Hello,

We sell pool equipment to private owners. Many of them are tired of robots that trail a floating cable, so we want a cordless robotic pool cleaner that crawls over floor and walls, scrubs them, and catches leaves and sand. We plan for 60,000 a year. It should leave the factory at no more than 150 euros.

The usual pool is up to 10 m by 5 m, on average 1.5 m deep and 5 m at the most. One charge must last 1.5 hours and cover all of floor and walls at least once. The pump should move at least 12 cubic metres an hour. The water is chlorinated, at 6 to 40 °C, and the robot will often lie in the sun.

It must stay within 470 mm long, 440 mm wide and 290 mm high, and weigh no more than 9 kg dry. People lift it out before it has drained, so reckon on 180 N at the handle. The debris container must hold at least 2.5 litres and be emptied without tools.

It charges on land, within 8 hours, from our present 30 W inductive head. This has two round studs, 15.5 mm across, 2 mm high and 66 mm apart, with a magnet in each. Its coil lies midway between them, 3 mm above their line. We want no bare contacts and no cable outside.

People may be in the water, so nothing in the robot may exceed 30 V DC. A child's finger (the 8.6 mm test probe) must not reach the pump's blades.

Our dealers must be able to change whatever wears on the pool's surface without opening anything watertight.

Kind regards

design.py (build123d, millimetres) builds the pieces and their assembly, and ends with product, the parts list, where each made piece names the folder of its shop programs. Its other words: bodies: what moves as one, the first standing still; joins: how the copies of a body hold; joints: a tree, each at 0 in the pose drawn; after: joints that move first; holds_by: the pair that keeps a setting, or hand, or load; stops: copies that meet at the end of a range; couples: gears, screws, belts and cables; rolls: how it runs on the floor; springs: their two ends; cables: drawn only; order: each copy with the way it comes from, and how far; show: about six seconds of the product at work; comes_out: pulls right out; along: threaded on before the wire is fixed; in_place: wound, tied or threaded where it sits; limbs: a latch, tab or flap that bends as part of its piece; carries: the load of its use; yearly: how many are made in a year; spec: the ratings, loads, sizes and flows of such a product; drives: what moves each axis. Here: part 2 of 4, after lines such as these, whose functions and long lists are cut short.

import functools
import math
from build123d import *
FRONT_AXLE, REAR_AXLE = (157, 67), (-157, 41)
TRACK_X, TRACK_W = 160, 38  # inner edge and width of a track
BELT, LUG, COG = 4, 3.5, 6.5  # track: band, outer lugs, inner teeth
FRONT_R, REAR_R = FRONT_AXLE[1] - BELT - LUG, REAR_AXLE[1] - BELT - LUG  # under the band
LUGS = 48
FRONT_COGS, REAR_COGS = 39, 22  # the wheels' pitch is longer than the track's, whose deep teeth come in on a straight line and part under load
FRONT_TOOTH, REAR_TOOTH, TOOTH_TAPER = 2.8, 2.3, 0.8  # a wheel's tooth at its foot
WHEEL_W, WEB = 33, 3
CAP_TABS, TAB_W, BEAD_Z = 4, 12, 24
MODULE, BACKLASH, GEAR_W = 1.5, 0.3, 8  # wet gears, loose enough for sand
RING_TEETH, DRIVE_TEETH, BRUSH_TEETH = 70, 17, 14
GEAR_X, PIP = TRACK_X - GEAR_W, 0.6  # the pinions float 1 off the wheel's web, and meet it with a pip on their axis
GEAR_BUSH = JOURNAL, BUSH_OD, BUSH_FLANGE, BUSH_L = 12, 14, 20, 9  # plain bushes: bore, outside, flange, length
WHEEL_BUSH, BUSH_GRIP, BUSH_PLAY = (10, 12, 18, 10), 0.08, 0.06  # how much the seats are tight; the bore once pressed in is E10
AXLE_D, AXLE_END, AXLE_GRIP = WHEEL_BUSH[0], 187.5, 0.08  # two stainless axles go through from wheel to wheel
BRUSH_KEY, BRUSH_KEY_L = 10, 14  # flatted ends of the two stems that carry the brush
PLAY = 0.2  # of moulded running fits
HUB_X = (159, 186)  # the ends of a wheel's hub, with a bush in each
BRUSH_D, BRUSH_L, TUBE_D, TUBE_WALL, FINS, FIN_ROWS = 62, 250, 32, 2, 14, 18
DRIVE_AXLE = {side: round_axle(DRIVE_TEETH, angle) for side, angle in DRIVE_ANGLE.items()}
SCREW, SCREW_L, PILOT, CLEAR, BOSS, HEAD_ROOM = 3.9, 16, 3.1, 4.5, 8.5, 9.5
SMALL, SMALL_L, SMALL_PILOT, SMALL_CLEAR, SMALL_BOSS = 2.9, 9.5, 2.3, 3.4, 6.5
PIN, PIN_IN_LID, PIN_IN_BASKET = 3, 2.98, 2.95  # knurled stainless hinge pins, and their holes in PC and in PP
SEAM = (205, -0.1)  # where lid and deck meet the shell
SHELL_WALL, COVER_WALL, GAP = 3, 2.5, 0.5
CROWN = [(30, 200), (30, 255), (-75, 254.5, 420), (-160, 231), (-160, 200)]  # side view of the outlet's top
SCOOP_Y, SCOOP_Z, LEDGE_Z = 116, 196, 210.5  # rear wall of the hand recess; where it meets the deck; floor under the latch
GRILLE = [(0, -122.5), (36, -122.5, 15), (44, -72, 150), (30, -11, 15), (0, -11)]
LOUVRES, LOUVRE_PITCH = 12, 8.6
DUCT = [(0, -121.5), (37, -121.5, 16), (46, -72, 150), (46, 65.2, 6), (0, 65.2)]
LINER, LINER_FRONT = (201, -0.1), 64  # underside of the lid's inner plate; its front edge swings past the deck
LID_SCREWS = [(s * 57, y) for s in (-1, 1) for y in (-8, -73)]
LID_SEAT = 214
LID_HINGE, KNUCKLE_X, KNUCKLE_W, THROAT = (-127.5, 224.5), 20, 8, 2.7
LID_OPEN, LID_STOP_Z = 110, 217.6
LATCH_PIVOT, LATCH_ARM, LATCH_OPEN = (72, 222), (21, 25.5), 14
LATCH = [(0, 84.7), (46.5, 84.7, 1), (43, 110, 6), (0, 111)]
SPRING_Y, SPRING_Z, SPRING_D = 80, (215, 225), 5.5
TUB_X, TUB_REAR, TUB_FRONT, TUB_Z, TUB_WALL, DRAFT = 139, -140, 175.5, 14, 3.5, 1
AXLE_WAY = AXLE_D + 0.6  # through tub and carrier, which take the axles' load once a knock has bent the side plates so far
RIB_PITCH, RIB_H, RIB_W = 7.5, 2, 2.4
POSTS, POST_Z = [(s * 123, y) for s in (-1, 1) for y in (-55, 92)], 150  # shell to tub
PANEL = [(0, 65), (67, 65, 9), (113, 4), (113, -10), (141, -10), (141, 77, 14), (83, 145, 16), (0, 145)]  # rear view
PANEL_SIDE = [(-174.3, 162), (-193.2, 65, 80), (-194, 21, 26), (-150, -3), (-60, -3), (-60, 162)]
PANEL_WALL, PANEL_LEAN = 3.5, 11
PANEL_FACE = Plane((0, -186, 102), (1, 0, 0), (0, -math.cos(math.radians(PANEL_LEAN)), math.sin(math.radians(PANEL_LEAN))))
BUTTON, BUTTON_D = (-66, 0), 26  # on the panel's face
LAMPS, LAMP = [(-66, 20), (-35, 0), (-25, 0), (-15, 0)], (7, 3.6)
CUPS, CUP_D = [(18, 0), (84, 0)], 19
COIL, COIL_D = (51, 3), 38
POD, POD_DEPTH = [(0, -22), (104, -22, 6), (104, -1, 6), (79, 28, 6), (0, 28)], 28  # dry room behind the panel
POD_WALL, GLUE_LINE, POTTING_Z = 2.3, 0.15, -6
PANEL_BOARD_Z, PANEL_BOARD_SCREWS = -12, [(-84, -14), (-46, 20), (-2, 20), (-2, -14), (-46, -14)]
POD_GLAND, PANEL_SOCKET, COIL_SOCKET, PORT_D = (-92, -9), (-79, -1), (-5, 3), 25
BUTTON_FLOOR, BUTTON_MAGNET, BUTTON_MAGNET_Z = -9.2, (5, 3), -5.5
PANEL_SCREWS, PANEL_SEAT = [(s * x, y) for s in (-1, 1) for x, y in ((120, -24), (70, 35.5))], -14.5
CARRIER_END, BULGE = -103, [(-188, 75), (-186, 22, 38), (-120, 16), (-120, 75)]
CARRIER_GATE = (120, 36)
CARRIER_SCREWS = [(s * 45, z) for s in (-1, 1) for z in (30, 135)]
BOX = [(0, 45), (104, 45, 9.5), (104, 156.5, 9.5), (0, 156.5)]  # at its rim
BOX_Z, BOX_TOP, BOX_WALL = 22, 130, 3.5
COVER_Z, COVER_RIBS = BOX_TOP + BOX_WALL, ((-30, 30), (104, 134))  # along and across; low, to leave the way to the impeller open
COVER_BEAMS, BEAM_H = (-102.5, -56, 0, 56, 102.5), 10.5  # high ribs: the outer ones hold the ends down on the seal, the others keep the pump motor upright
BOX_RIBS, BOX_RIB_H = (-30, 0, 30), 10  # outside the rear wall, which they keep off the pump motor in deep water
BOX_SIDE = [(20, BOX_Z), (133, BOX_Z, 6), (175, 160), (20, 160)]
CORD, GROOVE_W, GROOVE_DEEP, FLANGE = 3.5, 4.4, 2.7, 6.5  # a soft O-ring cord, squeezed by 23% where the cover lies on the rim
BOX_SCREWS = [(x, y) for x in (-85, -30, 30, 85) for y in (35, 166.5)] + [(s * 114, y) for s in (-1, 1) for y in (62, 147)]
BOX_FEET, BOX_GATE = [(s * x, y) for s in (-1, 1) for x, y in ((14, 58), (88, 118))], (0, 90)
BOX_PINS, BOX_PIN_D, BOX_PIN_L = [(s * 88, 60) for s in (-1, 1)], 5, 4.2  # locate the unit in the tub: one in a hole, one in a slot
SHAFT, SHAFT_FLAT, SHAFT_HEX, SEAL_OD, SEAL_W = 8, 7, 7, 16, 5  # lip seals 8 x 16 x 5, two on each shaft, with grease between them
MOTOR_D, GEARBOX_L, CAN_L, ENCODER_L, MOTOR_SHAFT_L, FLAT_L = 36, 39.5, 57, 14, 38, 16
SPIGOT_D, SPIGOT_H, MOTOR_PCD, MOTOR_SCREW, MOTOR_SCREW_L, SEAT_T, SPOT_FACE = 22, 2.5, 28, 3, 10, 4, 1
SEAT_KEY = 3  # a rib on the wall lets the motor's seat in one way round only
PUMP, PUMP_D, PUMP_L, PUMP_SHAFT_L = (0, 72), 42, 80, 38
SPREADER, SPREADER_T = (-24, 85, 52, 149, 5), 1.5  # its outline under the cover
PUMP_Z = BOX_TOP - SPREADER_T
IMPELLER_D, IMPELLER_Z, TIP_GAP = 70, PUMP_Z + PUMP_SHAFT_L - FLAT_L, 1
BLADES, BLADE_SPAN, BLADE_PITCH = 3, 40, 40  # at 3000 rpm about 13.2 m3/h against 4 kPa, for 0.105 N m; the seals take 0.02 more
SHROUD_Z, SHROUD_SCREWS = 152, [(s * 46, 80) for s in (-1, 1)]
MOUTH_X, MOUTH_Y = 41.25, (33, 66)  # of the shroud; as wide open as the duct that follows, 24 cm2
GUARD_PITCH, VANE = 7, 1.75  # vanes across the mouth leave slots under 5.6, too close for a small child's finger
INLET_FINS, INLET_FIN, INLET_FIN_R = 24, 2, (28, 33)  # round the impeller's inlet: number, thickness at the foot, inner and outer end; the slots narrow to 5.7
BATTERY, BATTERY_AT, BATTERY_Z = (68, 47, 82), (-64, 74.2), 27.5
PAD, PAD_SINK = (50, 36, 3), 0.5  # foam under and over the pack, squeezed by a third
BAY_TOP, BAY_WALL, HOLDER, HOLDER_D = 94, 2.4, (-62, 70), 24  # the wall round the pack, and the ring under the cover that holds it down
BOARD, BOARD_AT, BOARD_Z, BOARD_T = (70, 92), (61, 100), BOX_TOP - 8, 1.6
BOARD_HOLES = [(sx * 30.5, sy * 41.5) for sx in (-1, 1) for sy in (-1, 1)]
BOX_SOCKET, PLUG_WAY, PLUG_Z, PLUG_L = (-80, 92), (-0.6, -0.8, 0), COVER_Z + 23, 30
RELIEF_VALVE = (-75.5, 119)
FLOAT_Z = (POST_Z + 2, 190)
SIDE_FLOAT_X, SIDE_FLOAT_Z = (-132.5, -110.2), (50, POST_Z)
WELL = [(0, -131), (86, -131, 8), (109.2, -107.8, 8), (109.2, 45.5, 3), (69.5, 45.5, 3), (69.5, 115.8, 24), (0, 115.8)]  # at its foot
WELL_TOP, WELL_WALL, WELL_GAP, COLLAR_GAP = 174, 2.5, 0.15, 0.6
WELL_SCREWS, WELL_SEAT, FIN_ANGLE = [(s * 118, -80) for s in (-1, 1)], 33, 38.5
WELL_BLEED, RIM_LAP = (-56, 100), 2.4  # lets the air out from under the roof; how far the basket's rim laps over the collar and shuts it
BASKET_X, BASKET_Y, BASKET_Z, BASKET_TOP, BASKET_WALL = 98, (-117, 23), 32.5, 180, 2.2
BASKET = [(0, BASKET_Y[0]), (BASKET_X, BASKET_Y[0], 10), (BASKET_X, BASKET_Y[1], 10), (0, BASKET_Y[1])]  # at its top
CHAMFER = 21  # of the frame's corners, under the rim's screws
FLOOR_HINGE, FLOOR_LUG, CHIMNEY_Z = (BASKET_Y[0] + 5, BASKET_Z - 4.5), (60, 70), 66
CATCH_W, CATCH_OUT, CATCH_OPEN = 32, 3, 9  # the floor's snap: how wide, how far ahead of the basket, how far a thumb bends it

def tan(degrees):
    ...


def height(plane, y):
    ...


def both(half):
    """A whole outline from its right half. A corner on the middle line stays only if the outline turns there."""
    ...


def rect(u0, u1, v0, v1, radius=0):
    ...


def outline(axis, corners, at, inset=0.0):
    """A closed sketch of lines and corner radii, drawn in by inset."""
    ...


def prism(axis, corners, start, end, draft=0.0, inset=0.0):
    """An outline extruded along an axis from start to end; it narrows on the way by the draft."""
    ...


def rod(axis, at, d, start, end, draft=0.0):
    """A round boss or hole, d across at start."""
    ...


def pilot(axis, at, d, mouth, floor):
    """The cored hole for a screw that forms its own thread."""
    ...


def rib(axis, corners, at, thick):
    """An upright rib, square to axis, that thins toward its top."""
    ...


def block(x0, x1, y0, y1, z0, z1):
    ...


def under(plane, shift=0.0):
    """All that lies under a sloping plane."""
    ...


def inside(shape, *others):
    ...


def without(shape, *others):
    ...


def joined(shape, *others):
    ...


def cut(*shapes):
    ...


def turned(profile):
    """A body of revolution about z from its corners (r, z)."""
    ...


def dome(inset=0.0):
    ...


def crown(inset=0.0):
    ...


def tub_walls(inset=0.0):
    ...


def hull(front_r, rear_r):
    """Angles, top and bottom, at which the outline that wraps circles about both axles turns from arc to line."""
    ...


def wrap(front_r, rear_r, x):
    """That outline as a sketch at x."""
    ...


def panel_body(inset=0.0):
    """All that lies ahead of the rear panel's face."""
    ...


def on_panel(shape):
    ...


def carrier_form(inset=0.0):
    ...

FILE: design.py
def make_carrier():
    """The dark shoulders behind the rear panel, and the ribbed belly under its arch."""
    with BuildPart() as carrier:
        add(carrier_form())
        belly = prism("x", BULGE, -120, 120)
        add([inside(belly, prism("y", rect(x - 2.4, x + 2.4, 10, 70), -125, -195, 0.6)) for x in [RIB_PITCH * (k + 0.5) for k in range(-13, 13)]])
        cut(carrier_form(COVER_WALL))
        cut(block(-200, 200, CARRIER_END, 0, 0, 200), tub_walls(-RIB_H - 0.4))
        cut(inside(prism("y", rect(-118, 118, 70, 150), -200, -150), on_panel(prism("z", both(POD), 5, -12, -15, 0.6))))
        # the way of the rear axle, bosses for the tub, wells for the panel's bosses
        cut(rod("x", REAR_AXLE, AXLE_WAY, -150, 150))
        for x, z in CARRIER_SCREWS:
            add(inside(without(rod("y", (x, z), 2 * SCREW, -139, -195, -0.6), tub_walls()), carrier_form(1)))
            cut(inside(pilot("y", (x, z), PILOT, TUB_REAR, -180), carrier_form(COVER_WALL + 0.5)))
        for at in PANEL_SCREWS:
            seat, rise = PANEL_FACE.from_local_coords((*at, PANEL_SEAT)), 1.2 * (at[1] > 0)  # the upper wells join the roof
            add(inside(rod("y", (seat.X, seat.Z + 0.6 + rise), 14.6 + 2 * rise, seat.Y + 6, -198, -DRAFT), on_panel(block(-200, 200, -200, 200, PANEL_SEAT - 2.2, 10)), carrier_form(1)))
            cut(inside(rod("y", (seat.X, seat.Z + 0.6), 10.4, seat.Y + 6, -200, -DRAFT), on_panel(block(-200, 200, -200, 200, PANEL_SEAT, 30))))
            if rise:  # they give way to the dry room
                cut(prism("x", [(-190, 130.6), (-150, 131.3), (-150, 120), (-190, 120)], seat.X - 9, seat.X + 9))
            cut(rod("y", (seat.X, seat.Z - 0.2), SMALL_CLEAR + 0.4, seat.Y - 3, seat.Y + 8))
    return carrier.part


def pod_room(floor):
    return prism("z", both(POD), -1, floor, -0.5, POD_WALL)


def panel_bosses():
    return [rod("z", at, SMALL_BOSS, PANEL_BOARD_Z, -2, -0.5) for at in PANEL_BOARD_SCREWS] + [rod("z", at, SMALL_BOSS, PANEL_SEAT, -2, -0.5) for at in PANEL_SCREWS]


def cup_ring(inner):
    """On the back of the panel: it locates the button's cup."""
    r = BUTTON_D / 2 + 3.75
    ring = Pos(*BUTTON) * turned([(r * inner, -2), (r + 1.2, -2), (r + 1.2, -PANEL_WALL - 1), (r * inner, -PANEL_WALL - 1)])
    return without(ring, block(LAMPS[0][0] - 7, LAMPS[0][0] + 7, LAMPS[0][1] - 6, LAMPS[0][1], -10, 0))


def make_rear_panel():
    """In its own frame: x across, y up its face, z outward."""
    local = PANEL_FACE.to_local_coords
    with BuildPart() as panel:
        add(local(inside(without(panel_body(), panel_body(PANEL_WALL)), prism("y", both(PANEL), -200, -160), block(-200, 200, -200, -150, 5.5, 200))))
        facet = [(0, -90), (187, -90), (83, 43.8, 16), (0, 43.8)]
        cut(without(block(-190, 190, -26, 60, -2.2, 2), prism("z", both(facet), -2.2, 0.4, 77, -1)))
        # the dry room for board and coil
        add(without(prism("z", both(POD), -2, -POD_DEPTH, 0.5), pod_room(-POD_DEPTH - 1)))
        add([*panel_bosses(), cup_ring(1)])
        cut(*[pilot("z", at, SMALL_PILOT, PANEL_SEAT - 0.5, -PANEL_WALL + 0.3) for at in PANEL_BOARD_SCREWS + PANEL_SCREWS])
        cut(rod("z", COIL, COIL_D + 0.4, -2, -PANEL_WALL - 0.1))
        cut(rod("z", BUTTON, BUTTON_D + 0.4, -5, 1), Pos(*BUTTON) * turned([(0, -1), (BUTTON_D / 2 + 0.5, -1), (BUTTON_D / 2 + 5.5, 0.25), (0, 0.25)]))
        vestige = local(Vector(CARRIER_GATE[0], PANEL_SIDE[2][0] + PANEL_WALL, CARRIER_GATE[1]))
        cut(rod("z", (vestige.X, vestige.Y), 7, vestige.Z + 0.9, vestige.Z - 2, -DRAFT))  # room for the scar of the carrier's gate
        cut(prism("z", rect(LAMPS[1][0] - 5, LAMPS[3][0] + 5, -3, 3, 2.5), -0.5, 0.5, -20))  # trough of the three charge lamps
        cut(*[rod("z", at, CUP_D + 0.1, -5, 1) for at in CUPS], *[prism("z", lamp(*at), -5, 1, inset=-0.05) for at in LAMPS])
    return panel.part


def lamp(x, y):
    return rect(x - LAMP[0] / 2, x + LAMP[0] / 2, y - LAMP[1] / 2, y + LAMP[1] / 2, 1.2)


def make_pod_cover():
    """The wall of the dry room dips into its groove, which is filled with resin; the room is then tried for leaks through the gland. z = 0 is its inner face."""
    outer, inner = (POD_DEPTH - 5) * tan(0.5) - GLUE_LINE, POD_WALL - (POD_DEPTH - 4) * tan(0.5) + GLUE_LINE
    with BuildPart() as cover:
        add(prism("z", both(POD), 3, -COVER_WALL, 0.5, outer - 1.2))
        cut(prism("z", both(POD), 0, 4, inset=outer))
        add(without(prism("z", both(POD), -1, 3, inset=inner), prism("z", both(POD), -2, 4, inset=inner + 1.3)))
        add([block(x - 0.7, x + 0.7, POD[0][1] + 3, POD[-1][1] - 3, -1, 2.5) for x in (-60, -25, 10, 45)])
        cut(rod("z", POD_GLAND, 12.2, -5, 5), rod("z", POD_GLAND, 19.8, 0, 5))
    return cover.part


def make_potting():
    """A bed of resin on the back of the panel. It seals the lamps, the cups and the coil all at once."""
    with BuildPart() as bed:
        add(inside(pod_room(POTTING_Z), block(-200, 200, -50, 50, POTTING_Z, -PANEL_WALL)))
        cut(*panel_bosses(), cup_ring(0), rod("z", BUTTON, BUTTON_D + 7.3, 0, -10), rod("z", COIL, COIL_D, 0, -10))
        cut(*[Pos(*at) * make_light_pipe() for at in LAMPS], *[rod("z", at, CUP_D + 5, 0, -5) for at in CUPS], *[rod("z", at, 15.2, 0, -10) for at in CUPS])
    return bed.part


def make_button():
    """Silicone, with a magnet that works a Hall switch through the cup. Two slots flood it, so that depth doesn't press it. z = 0 is the panel's face."""
    r, (d, tall), z = BUTTON_D / 2, BUTTON_MAGNET, BUTTON_MAGNET_Z
    with BuildPart() as button:
        add(turned([(0, 0), (r, 0, 1), (r, -PANEL_WALL), (r + 2, -PANEL_WALL), (r + 2, -PANEL_WALL - 2), (r - 1.3, -PANEL_WALL - 2), (r - 1.5, -1.4), (4.2, -1.4), (4, z - 0.6),
                    (d / 2 - 0.4, z - 0.6), (d / 2 - 0.4, z), (d / 2, z), (d / 2, z + tall), (0, z + tall)]))
        cut(*[block(-1, 1, s * 9, s * 17, -PANEL_WALL - 3, -PANEL_WALL + 1) for s in (-1, 1)])
    return button.part


def make_button_cup():
    """Glued behind the button and potted: it pinches its flange by a fifth, ends its stroke of 3 mm, and keeps the board dry."""
    r, ledge = BUTTON_D / 2, -PANEL_WALL - 1.6
    with BuildPart() as cup:
        add(turned([(0, BUTTON_FLOOR), (r - 1.6, BUTTON_FLOOR), (r - 1.5, ledge), (r + 2.1, ledge), (r + 2.1, -PANEL_WALL), (r + 3.7, -PANEL_WALL), (r + 3.6, ledge - 1.6), (r + 0.1, ledge - 1.6), (r, BUTTON_FLOOR - 1.4), (0, BUTTON_FLOOR - 1.4)]))
    return cup.part


def make_light_pipe():
    with BuildPart() as pipe:
        add(prism("z", lamp(0, 0), -0.5, -PANEL_WALL))
        add(prism("z", lamp(0, 0), -PANEL_WALL, -PANEL_WALL - 1.5, inset=-1.2))
        add(rod("z", (0, 0), 3, -PANEL_WALL - 1, PANEL_BOARD_Z + 2, 1))
    return pipe.part


def make_charger_cup():
    """Sunk in the panel, it locates the charging head and holds a magnet."""
    r = CUP_D / 2
    with BuildPart() as cup:
        add(turned([(0, -2.6), (r - 1.5, -2.6), (r - 1, -0.3), (r, -0.3), (r, -PANEL_WALL), (r + 2.5, -PANEL_WALL), (r + 2.5, -5), (7.6, -5), (7.6, -7.2), (6.05, -7.2), (6.05, -4.2), (0, -4.2)]))
    return cup.part


def make_panel_board():
    with BuildPart() as board:
        with BuildSketch():
            add(Face(outline("z", [(-92, -18.5, 2), (3, -18.5, 2), (3, 25, 2), (-74, 25, 3), (-92, 3, 3)], 0)))
            with Locations(*PANEL_BOARD_SCREWS):
                Circle(1.6, mode=Mode.SUBTRACT)
        extrude(amount=BOARD_T)
    return board.part


def float_chamfer(shift=0.0):
    """The way of the panel's cable along the well."""
    return prism("y", [(-2 + shift, -1), (-15 + shift, 14), (-60, 14), (-60, -1)], -130, 130)


def make_float():
    """Closed foam high up under the shell, which rights the robot. Its origin lies midway between the two wells that wedge it."""
    half = (POSTS[1][1] - POSTS[0][1]) / 2
    tall = FLOAT_Z[1] - FLOAT_Z[0]
    with BuildPart() as foam:
        add(inside(prism("z", rect(-14, 38, 1 - half, half - 1, 3), 0, tall, 2), prism("y", [(-30, -1), (34, -1), (17, tall + 1), (-30, tall + 1)], -120, 120)))
        cut(float_chamfer())
        cut(*[rod("z", (0, s * half), 13.6, -1, tall + 1, -DRAFT) for s in (-1, 1)])
    return foam.part


def make_side_float():
    """Wedged between the two left posts, it carries the battery's side. With the floats the robot weighs about 4 N in water."""
    (rear, front), (low, high) = (y for _, y in POSTS[:2]), SIDE_FLOAT_Z
    with BuildPart() as foam:
        add(prism("z", rect(*SIDE_FLOAT_X, rear + 3, front - 3, 3), low, high, 0.6))
        cut(prism("z", rect(-150, -100, 44, 120), 109, high + 1, -DRAFT))  # under the flange of the motor unit
        cut(*[rod("z", at, 19.2, TUB_Z + TUB_WALL - 1, high + 1, DRAFT) for at in POSTS[:2]])
    return foam.part


# ======================================================================= running gear. Wheels are drawn about z, which points outward; z = 0 is the track's inner edge.

def track_stations():
    """For each inner tooth: its place on the band's middle line, and the direction outward there."""
    front, rear = FRONT_R + BELT / 2, REAR_R + BELT / 2
    top, bottom = hull(front, rear)
    span = math.sqrt(math.dist(FRONT_AXLE, REAR_AXLE) ** 2 - (front - rear) ** 2)
    legs = [(FRONT_AXLE, front, bottom, front * (top - bottom), 1), (FRONT_AXLE, front, top, span, 0),
            (REAR_AXLE, rear, top, rear * (2 * math.pi + bottom - top), 1), (REAR_AXLE, rear, bottom, span, 0)]
    pitch, stations = sum(leg[3] for leg in legs) / (2 * LUGS), []
    for k in range(2 * LUGS):
        run = k * pitch
        for centre, r, start, length, round_ in legs:
            if run <= length:
                a, on = start + round_ * run / r, run * (1 - round_)
                stations.append((centre[0] + r * math.cos(a) - on * math.sin(a), centre[1] + r * math.sin(a) + on * math.cos(a), a, centre if round_ else None))
                break
            run -= length
    return stations


def wheel_angle(axle):
    """The angle at which a groove of the wheel takes the middle one of the teeth that lie on it."""
    angles = [a for _, _, a, on in track_stations() if on == axle]
    return math.degrees(angles[len(angles) // 2])


def pinion_angle(teeth, angle):
    return angle + (wheel_angle(FRONT_AXLE) - angle) * RING_TEETH / teeth


def make_track():
    """x = 0 is its inner edge; the left one is the same loop. Moulded as it runs, not round and a little short."""
    lug, cog, features = [(1, -3.2), (BELT / 2 + LUG, -1.7, 1), (BELT / 2 + LUG, 1.7, 1), (1, 3.2)], [(-1, -1.9), (-BELT / 2 - COG, -1.1), (-BELT / 2 - COG, 1.1), (-1, 1.9)], []
    for k, (y, z, a, _) in enumerate(track_stations()):
        place = Pos(0, y, z) * Rot(math.degrees(a), 0, 0)
        features.append(place * prism("x", cog, 4.6, WHEEL_W + 0.4))
        if k % 2 == 0:
            features.append(place * inside(prism("x", lug, 0, TRACK_W), prism("z", [(-1, 0), (TRACK_W + 1, 0), (TRACK_W + 1, 1.2), (TRACK_W - 2.5, 6), (2.5, 6), (-1, 1.2)], -5, 5)))
    with BuildPart() as track:
        extrude(Face(wrap(FRONT_R + BELT, REAR_R + BELT, 0), [wrap(FRONT_R, REAR_R, 0)]), amount=TRACK_W, dir=(1, 0, 0))
        add(features)
    return track.part


def gear_outline(teeth, tip, root, thick):
    """Involute teeth, the first on +x; thick is a tooth's thickness on the pitch circle."""
    pitch, angle = MODULE * teeth / 2, math.radians(20)
    base = pitch * math.cos(angle)
    involute = lambda r: math.tan(math.acos(min(base / r, 1))) - math.acos(min(base / r, 1))
    half = lambda r: thick / (2 * pitch) + involute(pitch) - involute(r)
    at = lambda r, a: Vector(r * math.cos(a), r * math.sin(a))
    edges, step, foot = [], 2 * math.pi / teeth, max(root, base)
    for k in range(teeth):
        a = k * step
        for side in (-1, 1):
            edges.append(Edge.make_three_point_arc(*[at(r, a + side * half(r)) for r in (foot, (foot + tip) / 2, tip)]))
            if foot > root:
                edges.append(Edge.make_line(at(root, a + side * half(foot) * 0.9), at(foot, a + side * half(foot))))
        edges.append(Edge.make_line(at(tip, a - half(tip)), at(tip, a + half(tip))))
        low = half(foot) * (0.9 if foot > root else 1)
        edges.append(Edge.make_line(at(root, a + low), at(root, a + step - low)))
    return Face(Wire(edges))


def ledge_blade(r):
    """The room of the mould's blade that comes through the web and forms a ledge for a tab of the cap. Its window lets air and water out of the wheel."""
    bore = r - COG - 3.3
    return inside(rod("z", (0, 0), 2 * bore + 0.2, BEAD_Z, 0.5, -0.6), prism("z", rect(bore - 4, r, -TAB_W / 2 - 0.6, TAB_W / 2 + 0.6), BEAD_Z, 0.5, -3))


def wheel(r, cogs, tooth, ribs):
    """Web, a hub with a bush in each end, and a rim whose teeth drive the track. Each tab of the cap goes between two ribs and behind a ledge."""
    root, bore, (low, high), tight = r - COG - 0.5, r - COG - 3.3, (x - TRACK_X for x in HUB_X), (WHEEL_BUSH[1] - BUSH_GRIP) / 2
    foot, tip = tooth / 2, (tooth - TOOTH_TAPER) / 2
    with BuildPart() as part:
        add(turned([(8.7, low), (8.8, 1), (r - 1, 1), (r - 1, 1 + WEB), (root, 1 + WEB), (root - 0.35, WHEEL_W), (bore, WHEEL_W), (bore - 0.35, 1 + WEB), (9, 1 + WEB), (8.7, high),
                    (tight + 0.5, high), (tight + 0.1, high - 0.5), (tight, high - 2.5), (tight, high - 8.5), (tight - 0.1, (low + high) / 2), (tight, low + 8.5), (tight, low + 2.5), (tight + 0.1, low + 0.5), (tight + 0.5, low)]))
        add([Rot(0, 0, (k + 0.5) * 360 / cogs) * prism("z", [(root - 1.2, -foot), (r - 0.05, -tip), (r - 0.05, tip), (root - 1.2, foot)], 2, WHEEL_W, 0.5) for k in range(cogs)])
        gusset = rib("y", [(8, 2), (bore - 1.5, 2), (bore - 2, 7), (8, high - 4)], 0, 2.4)
        add([Rot(0, 0, (k + 0.5) * 360 / ribs) * gusset for k in range(ribs)])
        ledge = inside(turned([(bore + 0.5, BEAD_Z), (bore - 0.6, BEAD_Z), (bore - 0.52, WHEEL_W - 1.8), (bore + 0.5, WHEEL_W - 0.1)]), prism("z", rect(0, r, -TAB_W / 2 - 0.5, TAB_W / 2 + 0.5), BEAD_Z, WHEEL_W, DRAFT))
        guide, aside = rib("y", [(bore - 2.2, 3), (bore + 0.5, 3), (bore + 0.5, WHEEL_W - 0.5), (bore - 1.9, WHEEL_W - 3)], 0, 1.9), math.degrees(math.asin((TAB_W / 2 + 3) / (bore - 2)))
        tabs = [Rot(0, 0, k * 360 / CAP_TABS) for k in range(CAP_TABS)]
        add([tab * shape for tab in tabs for shape in (ledge, Rot(0, 0, aside) * guide, Rot(0, 0, -aside) * guide)])
        cut(*[tab * ledge_blade(r) for tab in tabs])
    return part.part


def make_front_wheel():
    """With the ring gear in its skirt."""
    pitch = MODULE * RING_TEETH / 2
    root = pitch + 1.25 * MODULE
    with BuildPart() as front:
        add(wheel(FRONT_R, FRONT_COGS, FRONT_TOOTH, 8))
        add(turned([(root + 0.4, -11), (root + 2.9, -11), (root + 3.1, 2), (pitch - 0.85 * MODULE, 2), (pitch - 0.85 * MODULE, 1 - GEAR_W), (root + 0.3, 1 - GEAR_W)]))
        extrude(Pos(0, 0, 1) * gear_outline(RING_TEETH, root, pitch - MODULE, math.pi * MODULE / 2 + BACKLASH / 2), amount=GEAR_W + 1, dir=(0, 0, -1), mode=Mode.SUBTRACT)
    return front.part


def make_rear_wheel():
    return wheel(REAR_R, REAR_COGS, REAR_TOOTH, 4)


def cap(r, face):
    """A disc that keeps the track on. Its tabs snap behind the wheel's ledges with 55 N, and a blade prises them out."""
    bore, top = r - COG - 3.3, WHEEL_W + 0.5
    skirt = turned([(bore - 2.45, top + 0.5), (bore - 2.25, BEAD_Z - 4), (bore - 0.9, BEAD_Z - 4), (bore - 0.1, BEAD_Z - 1.2), (bore - 0.1, BEAD_Z - 0.1), (bore - 0.68, BEAD_Z - 0.1), (bore - 0.6, top + 0.5)])
    tab = inside(skirt, prism("z", rect(0, r, -TAB_W / 2, TAB_W / 2), top + 1, BEAD_Z - 5, DRAFT))
    with BuildPart() as part:
        add(turned([(0, top), (bore - 1.6, top), (bore - 1.5, WHEEL_W + 0.05), (r - COG - 0.8, WHEEL_W + 0.05), (r - COG - 0.8, top + 0.05), (r - 0.6, top + 0.35), (r - 0.6, top + 2),
                    *[(a, top + b) for a, b in face], (0, top + face[-1][1])]))
        add([Rot(0, 0, k * 360 / CAP_TABS) * tab for k in range(CAP_TABS)])
    return part.part


def make_front_cap():
    with BuildPart() as front:
        add(cap(FRONT_R, [(57.5, 3.4), (53, 3.4), (52.7, 2.4), (30, 3)]))
        cut(rod("z", (0, 0), 3, WHEEL_W - 1, TRACK_W + 1))
    return front.part


def make_rear_cap():
    return cap(REAR_R, [(30.5, 3.4), (26, 2.4), (22.6, 2), (22.4, 1.4), (21.2, 1.4), (21, 3.4), (8, 3.4), (7.8, 2.7), (6.8, 2.7), (6.6, 3.4)])

def shaft_hole(floor):
    """For the flat of the pump's shaft; it opens downward, with draft."""
    flat = SHAFT_FLAT - SHAFT / 2 + 0.02
    return without(rod("z", (0, 0), SHAFT + 0.04, floor, floor - FLAT_L - 1, -0.6), prism("z", rect(flat, SHAFT, -SHAFT, SHAFT), floor + 0.1, floor - FLAT_L - 2, 0.6))


def hexagon(across):
    return [(across / math.sqrt(3) * math.cos(a), across / math.sqrt(3) * math.sin(a)) for a in (math.radians(30 + 60 * k) for k in range(6))]


def pip(floor):
    return turned([(0, floor - 0.5), (1.8, floor - 0.5), (1.7, GEAR_W + PIP, 0.5), (0, GEAR_W + PIP)])


def pinion(teeth):
    pitch = MODULE * teeth / 2
    return Solid.extrude(gear_outline(teeth, pitch + MODULE, pitch - 1.25 * MODULE, math.pi * MODULE / 2 - BACKLASH / 2), (0, 0, GEAR_W))


def make_drive_pinion():
    """Its stem runs in the side plate's bush and floats on the hexagon of the motor's shaft, which may lie 0.5 off its axis; 11 MPa on the flats at peak."""
    stem = GEAR_X - (motor_face(1) + MOTOR_SHAFT_L - FLAT_L + 1.5)
    with BuildPart() as gear:
        add(pinion(DRIVE_TEETH))
        add(turned([(0, 0.5), (0, -stem), (JOURNAL / 2 - 0.7, -stem), (JOURNAL / 2 - 0.36, -stem + 0.5), ((JOURNAL - PLAY) / 2, 0.5)]))
        cut(prism("z", hexagon(SHAFT_HEX + 0.1), FLAT_L - stem, -stem - 1, -0.5), rod("z", (0, 0), SHAFT + 1.4, -stem - 0.1, 1.3 - stem, 45))
        cut(rod("z", (0, 0), 6, FLAT_L - stem - 1, 0.5, 0.6), rod("z", (0, 0), 16, GEAR_W + 1, 3, 2))
        add(pip(3))
    return gear.part


def brush_key(gap):
    """The flatted end of a stem, or with a gap its socket; z = 0 is the mouth."""
    flat = BRUSH_KEY / 2 - 1.2 + gap
    return without(rod("z", (0, 0), BRUSH_KEY + 2 * gap, 0.5, -BRUSH_KEY_L - 3 * gap, 0.6), prism("z", rect(flat, 9, -9, 9), 1, -BRUSH_KEY_L - 1, -0.6))


def brush_stem(head):
    """Goes through the side plate's bush into the brush, and the wheel keeps it in. With both stems drawn, the brush drops out."""
    journal = BUSH_L + 0.7
    with BuildPart() as stem:
        add(head)
        add(rod("z", (0, 0), JOURNAL - PLAY, 0.5, 0.3 - journal, 0.55))
        add(Pos(0, 0, -journal) * brush_key(0))
        cut(rod("z", (0, 0), 5, -journal - BRUSH_KEY_L - 1, 1, 0.5), rod("z", (0, 0), 11.5, GEAR_W + 1, 3.5, 3))
        add(pip(3.5))
    return stem.part


def make_brush_pinion():
    return brush_stem(pinion(BRUSH_TEETH))


def make_brush_pin():
    return brush_stem(rod("z", (0, 0), 16.4, 0, GEAR_W, DRAFT))


def make_brush_hub():
    """Plug, end disc and a socket for the stem; z = 0 is the end of the tube."""
    plug, end = TUBE_D / 2 - TUBE_WALL - 0.03, GEAR_X - BUSH_L - 0.7 - BRUSH_L / 2
    with BuildPart() as hub:
        add(turned([(plug - 2, -14), (plug - 0.5, -14), (plug - 0.13, -13), (plug, 0), (22, 0), (22, 2.8), (20, 3.6), (8.4, 4.2), (7.8, end), (0, end), (0, 1.2), (plug - 2.4, 1.2)]))
        cut(Pos(0, 0, end) * brush_key(PLAY / 2), rod("z", (0, 0), BRUSH_KEY + 1.4, end + 0.1, end - 0.8, 45))
    return hub.part


def make_brush_tube():
    with BuildPart() as tube:
        with BuildSketch():
            Circle(TUBE_D / 2)
            Circle(TUBE_D / 2 - TUBE_WALL, mode=Mode.SUBTRACT)
        extrude(amount=BRUSH_L / 2, both=True)
    return tube.part


def make_brush_ring():
    """One row of fins on a soft ring; the gaps between the rows are the slits. A worn one is cut off, and a new one stretched over the hub."""
    wide, r, slit = BRUSH_L / FIN_ROWS, TUBE_D / 2, 1.2
    with BuildPart() as ring:
        add(rod("z", (0, 0), 2 * r + 5, 0, wide, 0.6))
        cut(rod("z", (0, 0), 2 * r - 0.8, -1, wide + 1))  # stretched onto the tube
        fin = inside(prism("z", [(r + 1, -0.9), (BRUSH_D / 2, -0.6, 0.55), (BRUSH_D / 2, 0.6, 0.55), (r + 1, 0.9)], 0, wide, 0.5),
                     prism("y", [(r, 0), (BRUSH_D, 0), (BRUSH_D, wide - slit), (r + 6.5, wide - slit), (r + 6.5, wide), (r, wide)], -2, 2))
        add([Rot(0, 0, k * 360 / FINS) * fin for k in range(FINS)])
    return ring.part


def bush(bore, outside, flange, length):
    with BuildPart() as part:
        add(turned([(bore / 2, 1), (flange / 2, 1), (flange / 2, 0), (outside / 2, 0), (outside / 2, 1.8 - length), (outside / 2 - 0.3, 1 - length), (bore / 2, 1 - length)]))
    return part.part


def make_wheel_bush():
    return bush(AXLE_D + BUSH_PLAY, *WHEEL_BUSH[1:])


def make_gear_bush():
    return bush(*GEAR_BUSH)


# ======================================================================= sealed motor unit, all of it

def box_wall(z, inset=0.0):
    """Half the width of the box at height z."""
    return BOX[1][0] - inset - (BOX_TOP - z) * tan(DRAFT)


def motor_face(side):
    return box_wall(DRIVE_AXLE[side][1], BOX_WALL) - SEAT_T


def motor_holes(at):
    return [(at[0] + MOTOR_PCD / 2 * math.cos(a), at[1] + MOTOR_PCD / 2 * math.sin(a)) for a in (math.radians(45 + 90 * k) for k in range(4))]


def box_form(inset=0.0):
    return inside(prism("z", both(BOX), BOX_TOP + 2 * bool(inset), BOX_Z - 1, DRAFT, inset - 2 * bool(inset) * tan(DRAFT)), prism("x", BOX_SIDE, -150, 150, inset=inset))


def box_rim(start, end):
    """The flange of box and cover, with an ear for each screw."""
    ears = [prism("z", rect(x - 4.6 - 3 * (x > 100), x + 4.6 + 3 * (x < -100), y - 4.6 - 3 * (y > 160), y + 4.6 + 3 * (y < 40), 4.5), start, end) for x, y in BOX_SCREWS]
    return joined(prism("z", both(BOX), start, end, inset=-FLANGE), *ears)


def box_fins(start, end, thick):
    """At the rear corners of the box, out to the edge of its flange, where the well ends."""
    x, y, radius = BOX[1]
    fin = inside(prism("z", rect(0, 30, -thick / 2, thick / 2), start, end, 0.5), block(radius - 3, radius + FLANGE, -5, 5, 0, 200))
    return [Pos(s * (x - radius), y + radius) * Rot(0, 0, s * (90 - FIN_ANGLE) - 90) * fin for s in (-1, 1)]


def seal_housing(axis, at, wall, way):
    """What is added for two lip seals outside a wall, and what is cut for them, the shaft and the motor's four screws."""
    top = wall + way * (2 * SEAL_W + 1)
    boss = rod(axis, at, SEAL_OD + 5, top, wall - way, -DRAFT)
    bore = [rod(axis, at, SEAL_OD, wall + way * 0.5, top + way), rod(axis, at, SEAL_OD + 1.2, top + way * 0.1, top - way * 0.7, 45), rod(axis, at, 12, wall - way * 5, top)]
    return boss, bore + [rod(axis, hole, MOTOR_SCREW + 0.2, wall - way * 5, wall + way) for hole in motor_holes(at)]


def make_motor_box():
    floor = BOX_Z + BOX_WALL
    with BuildPart() as box:
        add(box_form())
        add(box_rim(BOX_TOP - 3, BOX_TOP))
        add(prism("z", both(BOX), BOX_TOP - 1, BOX_TOP - GROOVE_DEEP - 2.5, inset=-FLANGE + 0.5))
        add([rod("z", at, 8, BOX_TOP - 1, BOX_TOP - 16, 0.5) for at in BOX_SCREWS])
        add(box_fins(BOX_TOP - 1, BOX_Z, 3.3))
        add([prism("z", rect(x - 1.65, x + 1.65, BOX[0][1] - BOX_RIB_H, BOX[0][1] + BOX_WALL), BOX_TOP - 1, BOX_Z, 0.5) for x in BOX_RIBS])
        fillet(box.edges(Select.NEW).sort_by(SortBy.LENGTH)[-2 * len(BOX_RIBS):], BOX_WALL / 2)
        for side, at in DRIVE_AXLE.items():
            boss, bores = seal_housing("x", at, side * box_wall(at[1]), side)
            add(boss)
            cut(*bores, *[rod("x", hole, 6.6, side * (box_wall(at[1]) - SPOT_FACE), side * 120) for hole in motor_holes(at)])
        cut(box_form(BOX_WALL))
        cut(without(prism("z", both(BOX), BOX_TOP + 1, BOX_TOP - GROOVE_DEEP, inset=-GROOVE_W), prism("z", both(BOX), BOX_TOP + 2, BOX_TOP - 4)))
        cut(*[pilot("z", at, PILOT, BOX_TOP + 1, BOX_TOP - 14) for at in BOX_SCREWS])
        # blind bosses for the tub's screws, and the two pins
        add([rod("z", at, BOSS + 1, BOX_Z - 1, BOX_Z + 16, DRAFT) for at in BOX_FEET])
        add(rod("z", BOX_GATE, 6.6, BOX_Z + 1, BOX_Z - BOX_PIN_L, 3))  # the sprue is cut off level with the pins, over a hole in the tub
        cut(*[pilot("z", at, PILOT, BOX_Z - 2, BOX_Z + 13.5) for at in BOX_FEET])
        r = BOX_PIN_D / 2
        add([Pos(*at, BOX_Z) * turned([(0, 1), (4.5, 1), (4.4, -1), (r, -1), (r - 0.03, 0.7 - BOX_PIN_L), (r - 0.7, -BOX_PIN_L), (0, -BOX_PIN_L)]) for at in BOX_PINS])
        # the battery's bay, walled off from the motors; the keys of the motors' seats
        x, y = (BATTERY_AT[k] + BATTERY[k] / 2 + 0.2 for k in (0, 1))
        bay = without(prism("z", rect(-130, x + BAY_WALL, 20, y + BAY_WALL, 8), floor - 1, BAY_TOP, 0.5), prism("z", rect(-140, x, 10, y, 5.6), floor - 2, BAY_TOP + 1, -0.5))
        add(inside(bay, box_form(1)))
        for side, (y, z) in DRIVE_AXLE.items():
            top = z - MOTOR_D / 2 + SEAT_KEY - 0.3
            key = prism("z", rect(*sorted((side * (box_wall(z, BOX_WALL) - 2.5), side * 120)), y - SEAT_KEY / 2 + 0.1, y + SEAT_KEY / 2 - 0.1), top, floor - 1, -0.5)
            add(inside(key, box_form(1)))
    return box.part


def cover_ribs(gap=0.0):
    """Against the water's pressure."""
    along, across = COVER_RIBS
    return ([prism("z", rect(x - 1.2, x + 1.2, 46.5, 158), COVER_Z - 1, COVER_Z + high + gap, DRAFT, -gap) for places, high in ((along, 6), (COVER_BEAMS, BEAM_H)) for x in places]
            + [prism("z", rect(COVER_BEAMS[0], COVER_BEAMS[-1], y - 1.2, y + 1.2), COVER_Z - 1, COVER_Z + 5.9 + gap, DRAFT, -gap) for y in across])


def inlet_fins():
    """They keep a hand in the empty basket bay off the impeller."""
    fin = prism("z", rect(*INLET_FIN_R, -INLET_FIN / 2, INLET_FIN / 2), COVER_Z - 1, SHROUD_Z - 1, 0.5)
    return [Pos(*PUMP) * Rot(0, 0, k * 360 / INLET_FINS) * fin for k in range(INLET_FINS)]


def make_box_cover():
    seat = WELL_TOP - WELL_WALL
    with BuildPart() as cover:
        add(box_rim(BOX_TOP, COVER_Z))
        add(without(prism("z", both(BOX), BOX_TOP + 1, BOX_TOP - 3, inset=BOX_WALL + 0.3), prism("z", both(BOX), BOX_TOP + 2, BOX_TOP - 4, inset=BOX_WALL + 2.3)))
        add(cover_ribs())
        add(inlet_fins())
        boss, bores = seal_housing("z", PUMP, COVER_Z, 1)
        add(boss)
        cut(*bores, rod("z", PUMP, SPIGOT_D + 0.1, BOX_TOP - 1, PUMP_Z + SPIGOT_H + 0.2))
        # posts for well and shroud, cored from the dry side up to a web; bosses for the board
        add([rod("z", at, BOSS + 0.5, seat, COVER_Z - 1, -DRAFT) for at in SHROUD_SCREWS] + [rod("z", at, SMALL_BOSS, BOARD_Z, BOX_TOP + 1, -0.5) for at in board_screws()])
        cut(*[pilot("z", at, PILOT, seat + 1, seat - 12) for at in SHROUD_SCREWS], *[rod("z", at, 5.4, BOX_TOP - 1, seat - 15, DRAFT) for at in SHROUD_SCREWS])
        cut(*[pilot("z", at, SMALL_PILOT, BOARD_Z - 1, BOX_TOP + 1) for at in board_screws()])
        cut(*[rod("z", at, CLEAR, BOX_TOP - 1, COVER_Z + 1) for at in BOX_SCREWS], *[rod("z", at, 12.2, BOX_TOP - 1, COVER_Z + 1) for at in (BOX_SOCKET, RELIEF_VALVE)])
        foot = BATTERY_Z + BATTERY[2] + PAD[2] - 2 * PAD_SINK
        add(without(rod("z", HOLDER, HOLDER_D, foot, BOX_TOP + 1, -0.6), rod("z", HOLDER, HOLDER_D - 4.4, foot - 0.1, BOX_TOP + 2, 0.6)))
    return cover.part


def spreader_holes():
    """Diameter and place: for the pump motor's spigot and screws, and round two bosses of the board."""
    return [(SPIGOT_D + 0.2, *PUMP), *[(MOTOR_SCREW + 0.4, *at) for at in motor_holes(PUMP)], *[(SMALL_BOSS + 0.5, x, y) for x, y in board_screws() if x < SPREADER[1]]]


def make_spreader():
    """Clamped under the cover by the pump motor, on heat paste. It leads the motor's 8 W through 100 cm2 of cover into the pool, for 13 K."""
    with BuildPart() as plate:
        add(prism("z", rect(*SPREADER), 0, SPREADER_T))
        cut(*[rod("z", (x, y), d, -1, SPREADER_T + 1) for d, x, y in spreader_holes()])
    return plate.part


def board_screws():
    return [(BOARD_AT[0] + x, BOARD_AT[1] + y) for x, y in BOARD_HOLES]


def make_cover_seal():
    """An O-ring, drawn as it lies in its groove; z = 0 is the groove's floor."""
    path = outline("z", both(BOX), CORD / 2 - (CORD - GROOVE_DEEP) / 2, -GROOVE_W / 2)
    with BuildPart() as seal:
        with BuildSketch(Plane(path.position_at(0), z_dir=path.tangent_at(0))):
            Circle(CORD / 2)
        sweep(path=path)
    return seal.part


def make_motor_seat():
    """Makes up the wall's draft, and centres the gearbox on the seals. z = 0 is the gearbox's face, +y is up."""
    with BuildPart() as wedge:
        add(inside(rod("z", (0, 0), MOTOR_D, 0, SEAT_T + 1, DRAFT), prism("x", [(-30, -1), (30, -1), (30, SEAT_T + 30 * tan(DRAFT)), (-30, SEAT_T - 30 * tan(DRAFT))], -30, 30)))
        add(rod("z", (0, 0), 11.9, SEAT_T - 1, SEAT_T + 2.5))
        cut(rod("z", (0, 0), SPIGOT_D + 0.1, -1, SPIGOT_H + 0.1), rod("z", (0, 0), SHAFT + 0.8, -1, 10), *[rod("z", hole, MOTOR_SCREW + 0.2, -1, 10) for hole in motor_holes((0, 0))])
        cut(prism("z", rect(-SEAT_KEY / 2, SEAT_KEY / 2, -MOTOR_D, SEAT_KEY - MOTOR_D / 2), -1, SEAT_T + 1, -0.6))
    return wedge.part


def motor_front(part_d, length, spigot):
    with BuildPart() as front:
        Cylinder(part_d / 2, length, align=(Align.CENTER, Align.CENTER, Align.MAX))
        chamfer(front.edges().filter_by(GeomType.CIRCLE), 0.4)
        add(rod("z", (0, 0), SPIGOT_D, -1, spigot))
        cut(rod("z", (0, 0), SHAFT + 0.2, -7, 7), *[rod("z", hole, MOTOR_SCREW, -9, 1) for hole in motor_holes((0, 0))])
    return front.part


def make_gearbox():
    return motor_front(MOTOR_D, GEARBOX_L, SPIGOT_H)


def make_drive_motor():
    end = -GEARBOX_L - CAN_L
    with BuildPart() as motor:
        add(rod("z", (0, 0), MOTOR_D - 0.2, -GEARBOX_L, end))
        fillet(motor.edges().group_by(Axis.Z)[0], 1)
        add(rod("z", (0, 0), MOTOR_D - 4, end + 1, end - ENCODER_L))  # encoder under its cap
        add(block(-7.5, 7.5, -9.5, -4.5, end - ENCODER_L - 4.5, end - ENCODER_L + 1))  # six-way plug
    return motor.part


def motor_shaft(length):
    return turned([(0, -7), (SHAFT / 2, -7), (SHAFT / 2, length - 1), (SHAFT / 2 - 0.8, length), (0, length)])


def make_drive_shaft():
    with BuildPart() as shaft:
        add(motor_shaft(MOTOR_SHAFT_L))
        cut(without(rod("z", (0, 0), SHAFT + 2, MOTOR_SHAFT_L - FLAT_L, MOTOR_SHAFT_L + 1), prism("z", hexagon(SHAFT_HEX), 0, MOTOR_SHAFT_L + 2)))
    return shaft.part


def make_pump_motor():
    with BuildPart() as motor:
        add(motor_front(PUMP_D, PUMP_L, SPIGOT_H))
        add(block(PUMP_D / 2 - 2, PUMP_D / 2 + 3, -7, 7, -PUMP_L + 12, -PUMP_L + 20))  # four-way plug
    return motor.part


def make_pump_shaft():
    with BuildPart() as shaft:
        add(motor_shaft(PUMP_SHAFT_L))
        cut(block(SHAFT_FLAT - SHAFT / 2, SHAFT, -SHAFT, SHAFT, PUMP_SHAFT_L - FLAT_L, PUMP_SHAFT_L + 1))
        cut(rod("z", (0, 0), MOTOR_SCREW, PUMP_SHAFT_L - 13, PUMP_SHAFT_L + 1))
    return shaft.part


def make_lip_seal():
    r = SHAFT / 2
    with BuildPart() as seal:
        add(turned([(r + 1, 0), (SEAL_OD / 2 - 0.3, 0), (SEAL_OD / 2, 0.5), (SEAL_OD / 2, SEAL_W), (SEAL_OD / 2 - 1.1, SEAL_W), (SEAL_OD / 2 - 1.1, 1.4), (r + 1.9, 1.4), (r + 1.9, 4.6), (r + 1, 4.6), (r, 3.6), (r + 1, 1.4)]))
    return seal.part


def blade_sections(inner, outer, below, above):
    """Radial sections of a blade on its helix. below and above give its faces at root and tip, from the middle and the share of the greatest thickness."""
    sections = []
    for k, share in enumerate((0.5, 0.85, 1, 0.9, 0.55)):
        angle = (k - 2) * BLADE_SPAN / 4
        middle = FLAT_L / 2 + 1 + angle * BLADE_PITCH / 360
        (a, b), (c, d) = below(middle, share), above(middle, share)
        sections.append(Rot(0, 0, angle) * outline("y", [(inner, a), (outer, b), (outer, d), (inner, c)], 0))
    return sections


def make_impeller():
    """Axial, right-handed; z = 0 sits on the shoulder of the shaft's flat. Under each blade the hub is drafted the other way."""
    blade = Solid.make_loft(blade_sections(6, IMPELLER_D / 2, lambda z, k: (z - 1.9 * k, z - k), lambda z, k: (z + 1.9 * k, z + k)))
    foot = inside(Solid.make_loft(blade_sections(6.5, 9, lambda z, k: (-1, -1), lambda z, k: (z, z))), rod("z", (0, 0), 15.2, 0, FLAT_L + 1, -DRAFT))
    with BuildPart() as impeller:
        add(turned([(0, 0), (7.5, 0), (7.1, FLAT_L + 1), (5.5, FLAT_L + 3), (0, FLAT_L + 3)]))
        for shape in (blade, foot):
            add([Rot(0, 0, k * 360 / BLADES) * shape for k in range(BLADES)])
        cut(shaft_hole(FLAT_L), rod("z", (0, 0), MOTOR_SCREW + 0.4, 0, 30))
    return impeller.part


def shroud_roof(inset=0.0):
    return prism("x", [(0, 130), (140, 130), (140, 168.8), (60, 208.8), (0, 208.8)], -60, 60, inset=inset)


def shroud_form(inset=0.0):
    """Outside, it is drafted both ways from its flange."""
    bore = IMPELLER_D + 2 * TIP_GAP + 0.2
    if inset:
        tube = rod("z", PUMP, bore + 2 * (COVER_WALL - inset), SHROUD_Z - 1, 212, 0.6)
    else:
        tube = joined(*[rod("z", PUMP, bore + 2 * COVER_WALL, WELL_TOP + 1.5, end, 0.6) for end in (SHROUD_Z, 212)])
    return inside(tube, shroud_roof(inset))


def mouth_front(z):
    """The mouth's front face leans, since the mould shuts on it."""
    return MOUTH_Y[1] + (z - 190) * tan(3.5)


def shroud_mouth():
    """The chamber behind the bore, open upward, and all over its walls."""
    floor, (rear, front) = WELL_TOP + COVER_WALL, MOUTH_Y
    ahead = prism("x", [(0, floor), (mouth_front(floor), floor), (mouth_front(220), 220), (0, 220)], -60, 60)
    chamber = prism("z", rect(-MOUTH_X, MOUTH_X, rear, front + 20, 3), floor - 1, 221, -0.55)
    return inside(joined(chamber, without(block(-70, 70, -10, 90, 180, 230), under(LINER, -0.4))), ahead)


def make_shroud():
    """Rings the impeller, shuts the well's roof with its flange, and widens toward the lid's duct. The vanes take out the swirl and keep fingers off."""
    floor, (rear, front) = WELL_TOP + COVER_WALL, MOUTH_Y
    plan = rect(-MOUTH_X - COVER_WALL, MOUTH_X + COVER_WALL, rear - COVER_WALL, front + 3.2, 3 + COVER_WALL)
    vane = [(rear - 1, floor - 1), (front + 4, floor - 1), (front + 4, 205), (front - 1, 205), (front - 9, height(LINER, front - 9) - 0.5), (rear - 1, height(LINER, rear) - 0.5)]
    with BuildPart() as shroud:
        add(shroud_form())
        add(inside(prism("z", plan, WELL_TOP, 212, 0.55), shroud_roof()))
        add(rod("z", PUMP, IMPELLER_D + 12, WELL_TOP, floor))
        add([prism("z", rect(*sorted((x * 0.7, x + math.copysign(5.5, x))), y - 5.5, y + 5.5, 5), WELL_TOP, WELL_TOP + 3) for x, y in SHROUD_SCREWS])
        cut(shroud_form(COVER_WALL))
        vanes = [inside(prism("z", rect(k * GUARD_PITCH - VANE / 2, k * GUARD_PITCH + VANE / 2, 20, 100), floor - 1, 210, 0.5), prism("x", vane, -50, 50)) for k in range(-5, 6)]
        cut(shroud_mouth())
        add([inside(vane, shroud_mouth()) for vane in vanes])
        cut(*[rod("z", at, CLEAR - 0.3, WELL_TOP - 1, WELL_TOP + 4) for at in SHROUD_SCREWS])
    return shroud.part


def well_form(inset=0.0):
    return prism("z", both(WELL), TUB_Z + TUB_WALL - bool(inset), WELL_TOP - inset, 0.6, inset)


def over_unit(gap):
    """The room of the motor unit and all that lies under it."""
    return joined(prism("z", both(BOX), 0, COVER_Z + gap, inset=-FLANGE - gap), *cover_ribs(gap))


def basket_way(start, end, draft, outset):
    """The plan of the basket with its snap, which lets it in one way round only."""
    rear, front = BASKET_Y
    return prism("z", both([*BASKET[:3], (CATCH_W / 2, front), (CATCH_W / 2, front + CATCH_OUT), (0, front + CATCH_OUT)]), start, end, draft, -outset)


def make_well():
    """A hood that stands on the tub's floor round the basket and reaches over the motor unit to the shroud; the unit is its front wall."""
    top = BASKET_TOP - 0.05
    with BuildPart() as well:
        add(well_form())
        add([prism("z", rect(*sorted((x * 0.9, x + math.copysign(5.5, x))), y - 7, y + 7, 2), WELL_SEAT, WELL_SEAT + 3) for x, y in WELL_SCREWS])
        cut(well_form(WELL_WALL), over_unit(WELL_GAP))
        add(basket_way(WELL_TOP - 1, top, DRAFT, COLLAR_GAP + 2.4))
        cut(basket_way(WELL_TOP - 5, top + 1, -0.6, COLLAR_GAP - 0.03), basket_way(top - 1, top + 0.5, -30, COLLAR_GAP))
        cut(rod("z", PUMP, IMPELLER_D + 2 * (TIP_GAP + COVER_WALL + COLLAR_GAP), WELL_TOP - WELL_WALL - 0.1, top))
        cut(rod("z", WELL_BLEED, 6, WELL_TOP - 5, top), *[rod("z", at, CLEAR, WELL_TOP - 5, top) for at in SHROUD_SCREWS], *[rod("z", at, CLEAR, WELL_SEAT - 1, WELL_SEAT + 4) for at in WELL_SCREWS])
    return well.part


def make_battery():
    """Three by two 21700 cells, upright, under their protection board, in a case of 1.5 wall; z = 0 is its underside."""
    long, wide, tall = BATTERY
    with BuildPart() as pack:
        with BuildSketch():
            RectangleRounded(long, wide, 8)
        extrude(amount=tall)
        chamfer(pack.edges().group_by(Axis.Z)[0], 1)
    return pack.part


def make_battery_pad():
    with BuildPart() as pad:
        with BuildSketch():
            RectangleRounded(*PAD[:2], 3)
        extrude(amount=PAD[2])
    return pad.part


def make_main_board():
    with BuildPart() as board:
        with BuildSketch():
            RectangleRounded(*BOARD, 3)
            with Locations(*BOARD_HOLES):
                Circle(1.6, mode=Mode.SUBTRACT)
        extrude(amount=BOARD_T)
    return board.part


def make_coil():
    with BuildPart() as coil:
        add(turned([(7, 0), (COIL_D / 2 - 1, 0), (COIL_D / 2 - 1, -2.2), (COIL_D / 2, -2.2), (COIL_D / 2, -4.5), (0, -4.5), (0, -2.2), (7, -2.2)]))
    return coil.part


# ======================================================================= what the lid carries

def louvres():
    """For each louvre, its upper and lower edge (y, z); they lean back, so that the jet also pushes forward."""
    face = Wire([e for e in outline("x", CROWN, 0).edges() if e.center().Z > 230])
    tops = [face.intersect(Axis((0, y, 0), (0, 0, 1)))[0] for y in (GRILLE[0][1] + 6 + k * LOUVRE_PITCH for k in range(LOUVRES))]
    return [((p.Y, p.Z - 0.6), (p.Y + 4.2, p.Z - 5.8)) for p in tops]


def under_louvres():
    """All under a zigzag from each louvre's upper edge to its lower edge and on to the next: there the mould parts."""
    teeth = [p for top, foot in louvres() for p in ((top[0] - 0.7, top[1] - 0.06), (foot[0] + 0.7, foot[1] + 0.06))]
    return prism("x", [(-140, 200), (-140, teeth[1][1]), (teeth[0][0] - 0.9, teeth[1][1]), *teeth, (10, teeth[-1][1]), (10, 200)], -70, 70)


def make_grille():
    plan = lambda inset, draft: prism("z", both(GRILLE), 225, 260, draft, inset)
    with BuildPart() as grille:
        add(without(inside(plan(-0.2, 0.6), crown(-0.3)), crown(4)))
        add(without(inside(plan(0.6, -0.6), crown(3.5)), crown(7.5)))
        add(without(inside(plan(-1.6, 0), crown(COVER_WALL + 0.1)), crown(COVER_WALL + 2.1)))  # flange, caught under the lid
        cut(plan(2.7, -0.6))
        cut(inside(plan(1.9, 0.6), under_louvres()))
        bars = [prism("x", [(y0 - 0.8, z0), (y0 + 0.8, z0), (y1 + 0.8, z1), (y1 - 0.8, z1)], -60, 60) for (y0, z0), (y1, z1) in louvres()[1:-1]]
        add([inside(bar, plan(1.2, 0)) for bar in bars])
        # a closed rail ties the louvres, and stands for the first and the last; each half of the mould forms its share with its own draft
        span = crown(0.4)
        add(without(inside(plan(8.6, 0.6), span), plan(11, -0.6), under_louvres()))
        add(without(inside(plan(9.3, -0.6), span, under_louvres()), plan(10.3, 0.6), crown(7.4)))
    return grille.part


def duct_form(inset=0.0):
    roof = [(-150, 180), (80, 180), (80, 209), (30, 231, 60), (-12, 240), (-12.6, 270), (-150, 270)]
    return inside(prism("z", both(DUCT), 190, 260, DRAFT, inset - 1), prism("x", roof, -60, 60, inset=inset))


def duct_mouth():
    return prism("y", [(-42, 190), (42, 190), (41, 206.2), (-41, 206.2)], 55, 70)


def make_duct():
    """Leads the pump's stream over the basket to the grille."""
    with BuildPart() as duct:
        add(duct_form())
        add([inside(prism("z", rect(-43, 43, y - 0.9, y + 0.9), 205, 240, 0.5), dome(COVER_WALL + 1.5)) for y in (22, 42)])
        add([inside(prism("z", rect(*sorted((x * 0.6, x + math.copysign(10, x))), y - 10, y + 10, 9), 195, 220), under(LINER, 2 * COVER_WALL)) for x, y in LID_SCREWS])
        cut(duct_form(2))
        cut(under(LINER, COVER_WALL), duct_mouth())
        cut(without(block(-60, 60, -140, 0, 225, 280), crown(7.5)))
        cut(*[rod("z", at, 14, 190, 230) for at in LID_SCREWS])
        cut(without(block(-60, 60, -140, 80, 218, 280), dome(COVER_WALL + 0.2), under(SEAM, 2)))
    return duct.part


def liner_plan():
    return both([(0, -123.6), (98, -113, 26), (104, 27, 14), (52, 29, 6), (50, LINER_FRONT, 3), (0, LINER_FRONT)])


def make_liner():
    """The lid's inner plate: it shuts the basket and floors the duct."""
    with BuildPart() as liner:
        add(without(inside(prism("z", liner_plan(), 190, 230, DRAFT, -0.2), under(LINER, 9)), under(LINER)))
        cut(without(prism("z", liner_plan(), 190, 230, -DRAFT, 2.6), under(LINER, COVER_WALL)), without(block(-56, 56, -130, 70, 190, 230), under(LINER, COVER_WALL)))
        add([without(rod("z", at, 13.2, LID_SEAT, 195, -DRAFT), under(LINER, 1)) for at in LID_SCREWS])
        cut(*[rod("z", at, 8.8, LID_SEAT - 2.5, 195, -DRAFT) for at in LID_SCREWS], *[rod("z", at, CLEAR, 205, 220) for at in LID_SCREWS])
        cut(prism("z", rect(-MOUTH_X - 0.5, MOUTH_X + 0.5, MOUTH_Y[0], 90, 3), 185, 215))
        cut(block(-200, 200, BASKET_Y[0] - RIM_LAP - 0.6, 0, 200, 300).rotate(Axis((0, *LID_HINGE), (1, 0, 0)), -LID_OPEN))  # lets the basket pass the open lid
    return liner.part


def latch_top(drop=0.0):
    return prism("x", [(50, 200), (115, 200), (115, 217.5 - drop), (100, 226 - drop, 30), (50, 236.5 - drop)], -60, 60)


def beside_latch(s):
    """All that lies outside the drafted inner face of one of its arms."""
    return prism("y", [(s * (LATCH_ARM[0] - 0.05), 240), (s * (LATCH_ARM[0] + 0.45), 195), (s * 100, 195), (s * 100, 240)], 50, 90)


def make_latch():
    """Lifting its front edge swings the two hooks out from under the deck. The arms meet the lid at both ends of that swing."""
    y, z = LATCH_PIVOT
    arm = [(y - 13, 240), (y - 13, z + 4), (y - 3, z - 3.5), (y + 1.5, z - 3.5), (y + 1.5, LEDGE_Z - 2.9), (y - 0.8, LEDGE_Z - 2.9), (y - 0.8, LEDGE_Z - 3.9),
           (y + 2, LEDGE_Z - 7.5), (y + 4.5, LEDGE_Z - 7.5), (y + 5.2, SPRING_Z[0] - 2.5), (y + 14, SPRING_Z[0] - 2.5), (y + 14, 240)]
    roof = dome(COVER_WALL + 0.05)
    with BuildPart() as latch:
        add(without(inside(prism("z", both(LATCH), 212, 240, DRAFT), latch_top()), inside(prism("z", both(LATCH), 205, 240, DRAFT, 1.9), latch_top(COVER_WALL))))
        cut(block(-60, 60, 90, 120, 200, 216), block(-60, 60, 80, 90, 200, SPRING_Z[0] - 2.5))
        for s in (-1, 1):
            add(inside(prism("x", arm, s * (LATCH_ARM[0] - 0.1), s * LATCH_ARM[1], 0.6), beside_latch(s), roof, roof.rotate(Axis((0, y, z), (1, 0, 0)), -LATCH_OPEN)))
        add(block(-7, 7, SPRING_Y - 4, 86, SPRING_Z[0] - 2.5, SPRING_Z[0]))  # shelf of the spring
        add(rod("z", (0, SPRING_Y), 3.8, SPRING_Z[0] - 1, SPRING_Z[0] + 2.5, 5))
        cut(rod("x", LATCH_PIVOT, PIN + PLAY, -50, 50))
    return latch.part


def make_latch_spring():
    with BuildPart() as spring:
        with BuildSketch():
            Circle(SPRING_D / 2)
            Circle(SPRING_D / 2 - 0.6, mode=Mode.SUBTRACT)
        extrude(amount=SPRING_Z[1] - SPRING_Z[0])
    return spring.part


# ======================================================================= filter basket

def basket_plan():
    rear, front = BASKET_Y
    return both([(0, rear), (BASKET_X - CHAMFER, rear, 5), (BASKET_X, rear + CHAMFER, 5), (BASKET_X, front - CHAMFER, 5), (BASKET_X - CHAMFER, front, 5), (0, front)])


def basket_form(inset=0.0, past=0.0):
    return prism("z", basket_plan(), BASKET_TOP + past, BASKET_Z - past, 0.6, inset - past * tan(0.6))


def floor_knuckle(x0, x1, top):
    y, z = FLOOR_HINGE
    return prism("x", [(y - 3.3, top), (y - 3.2, z - 3.2, 3.1), (y + 3.2, z - 3.2, 3.1), (y + 3.3, top)], x0, x1)
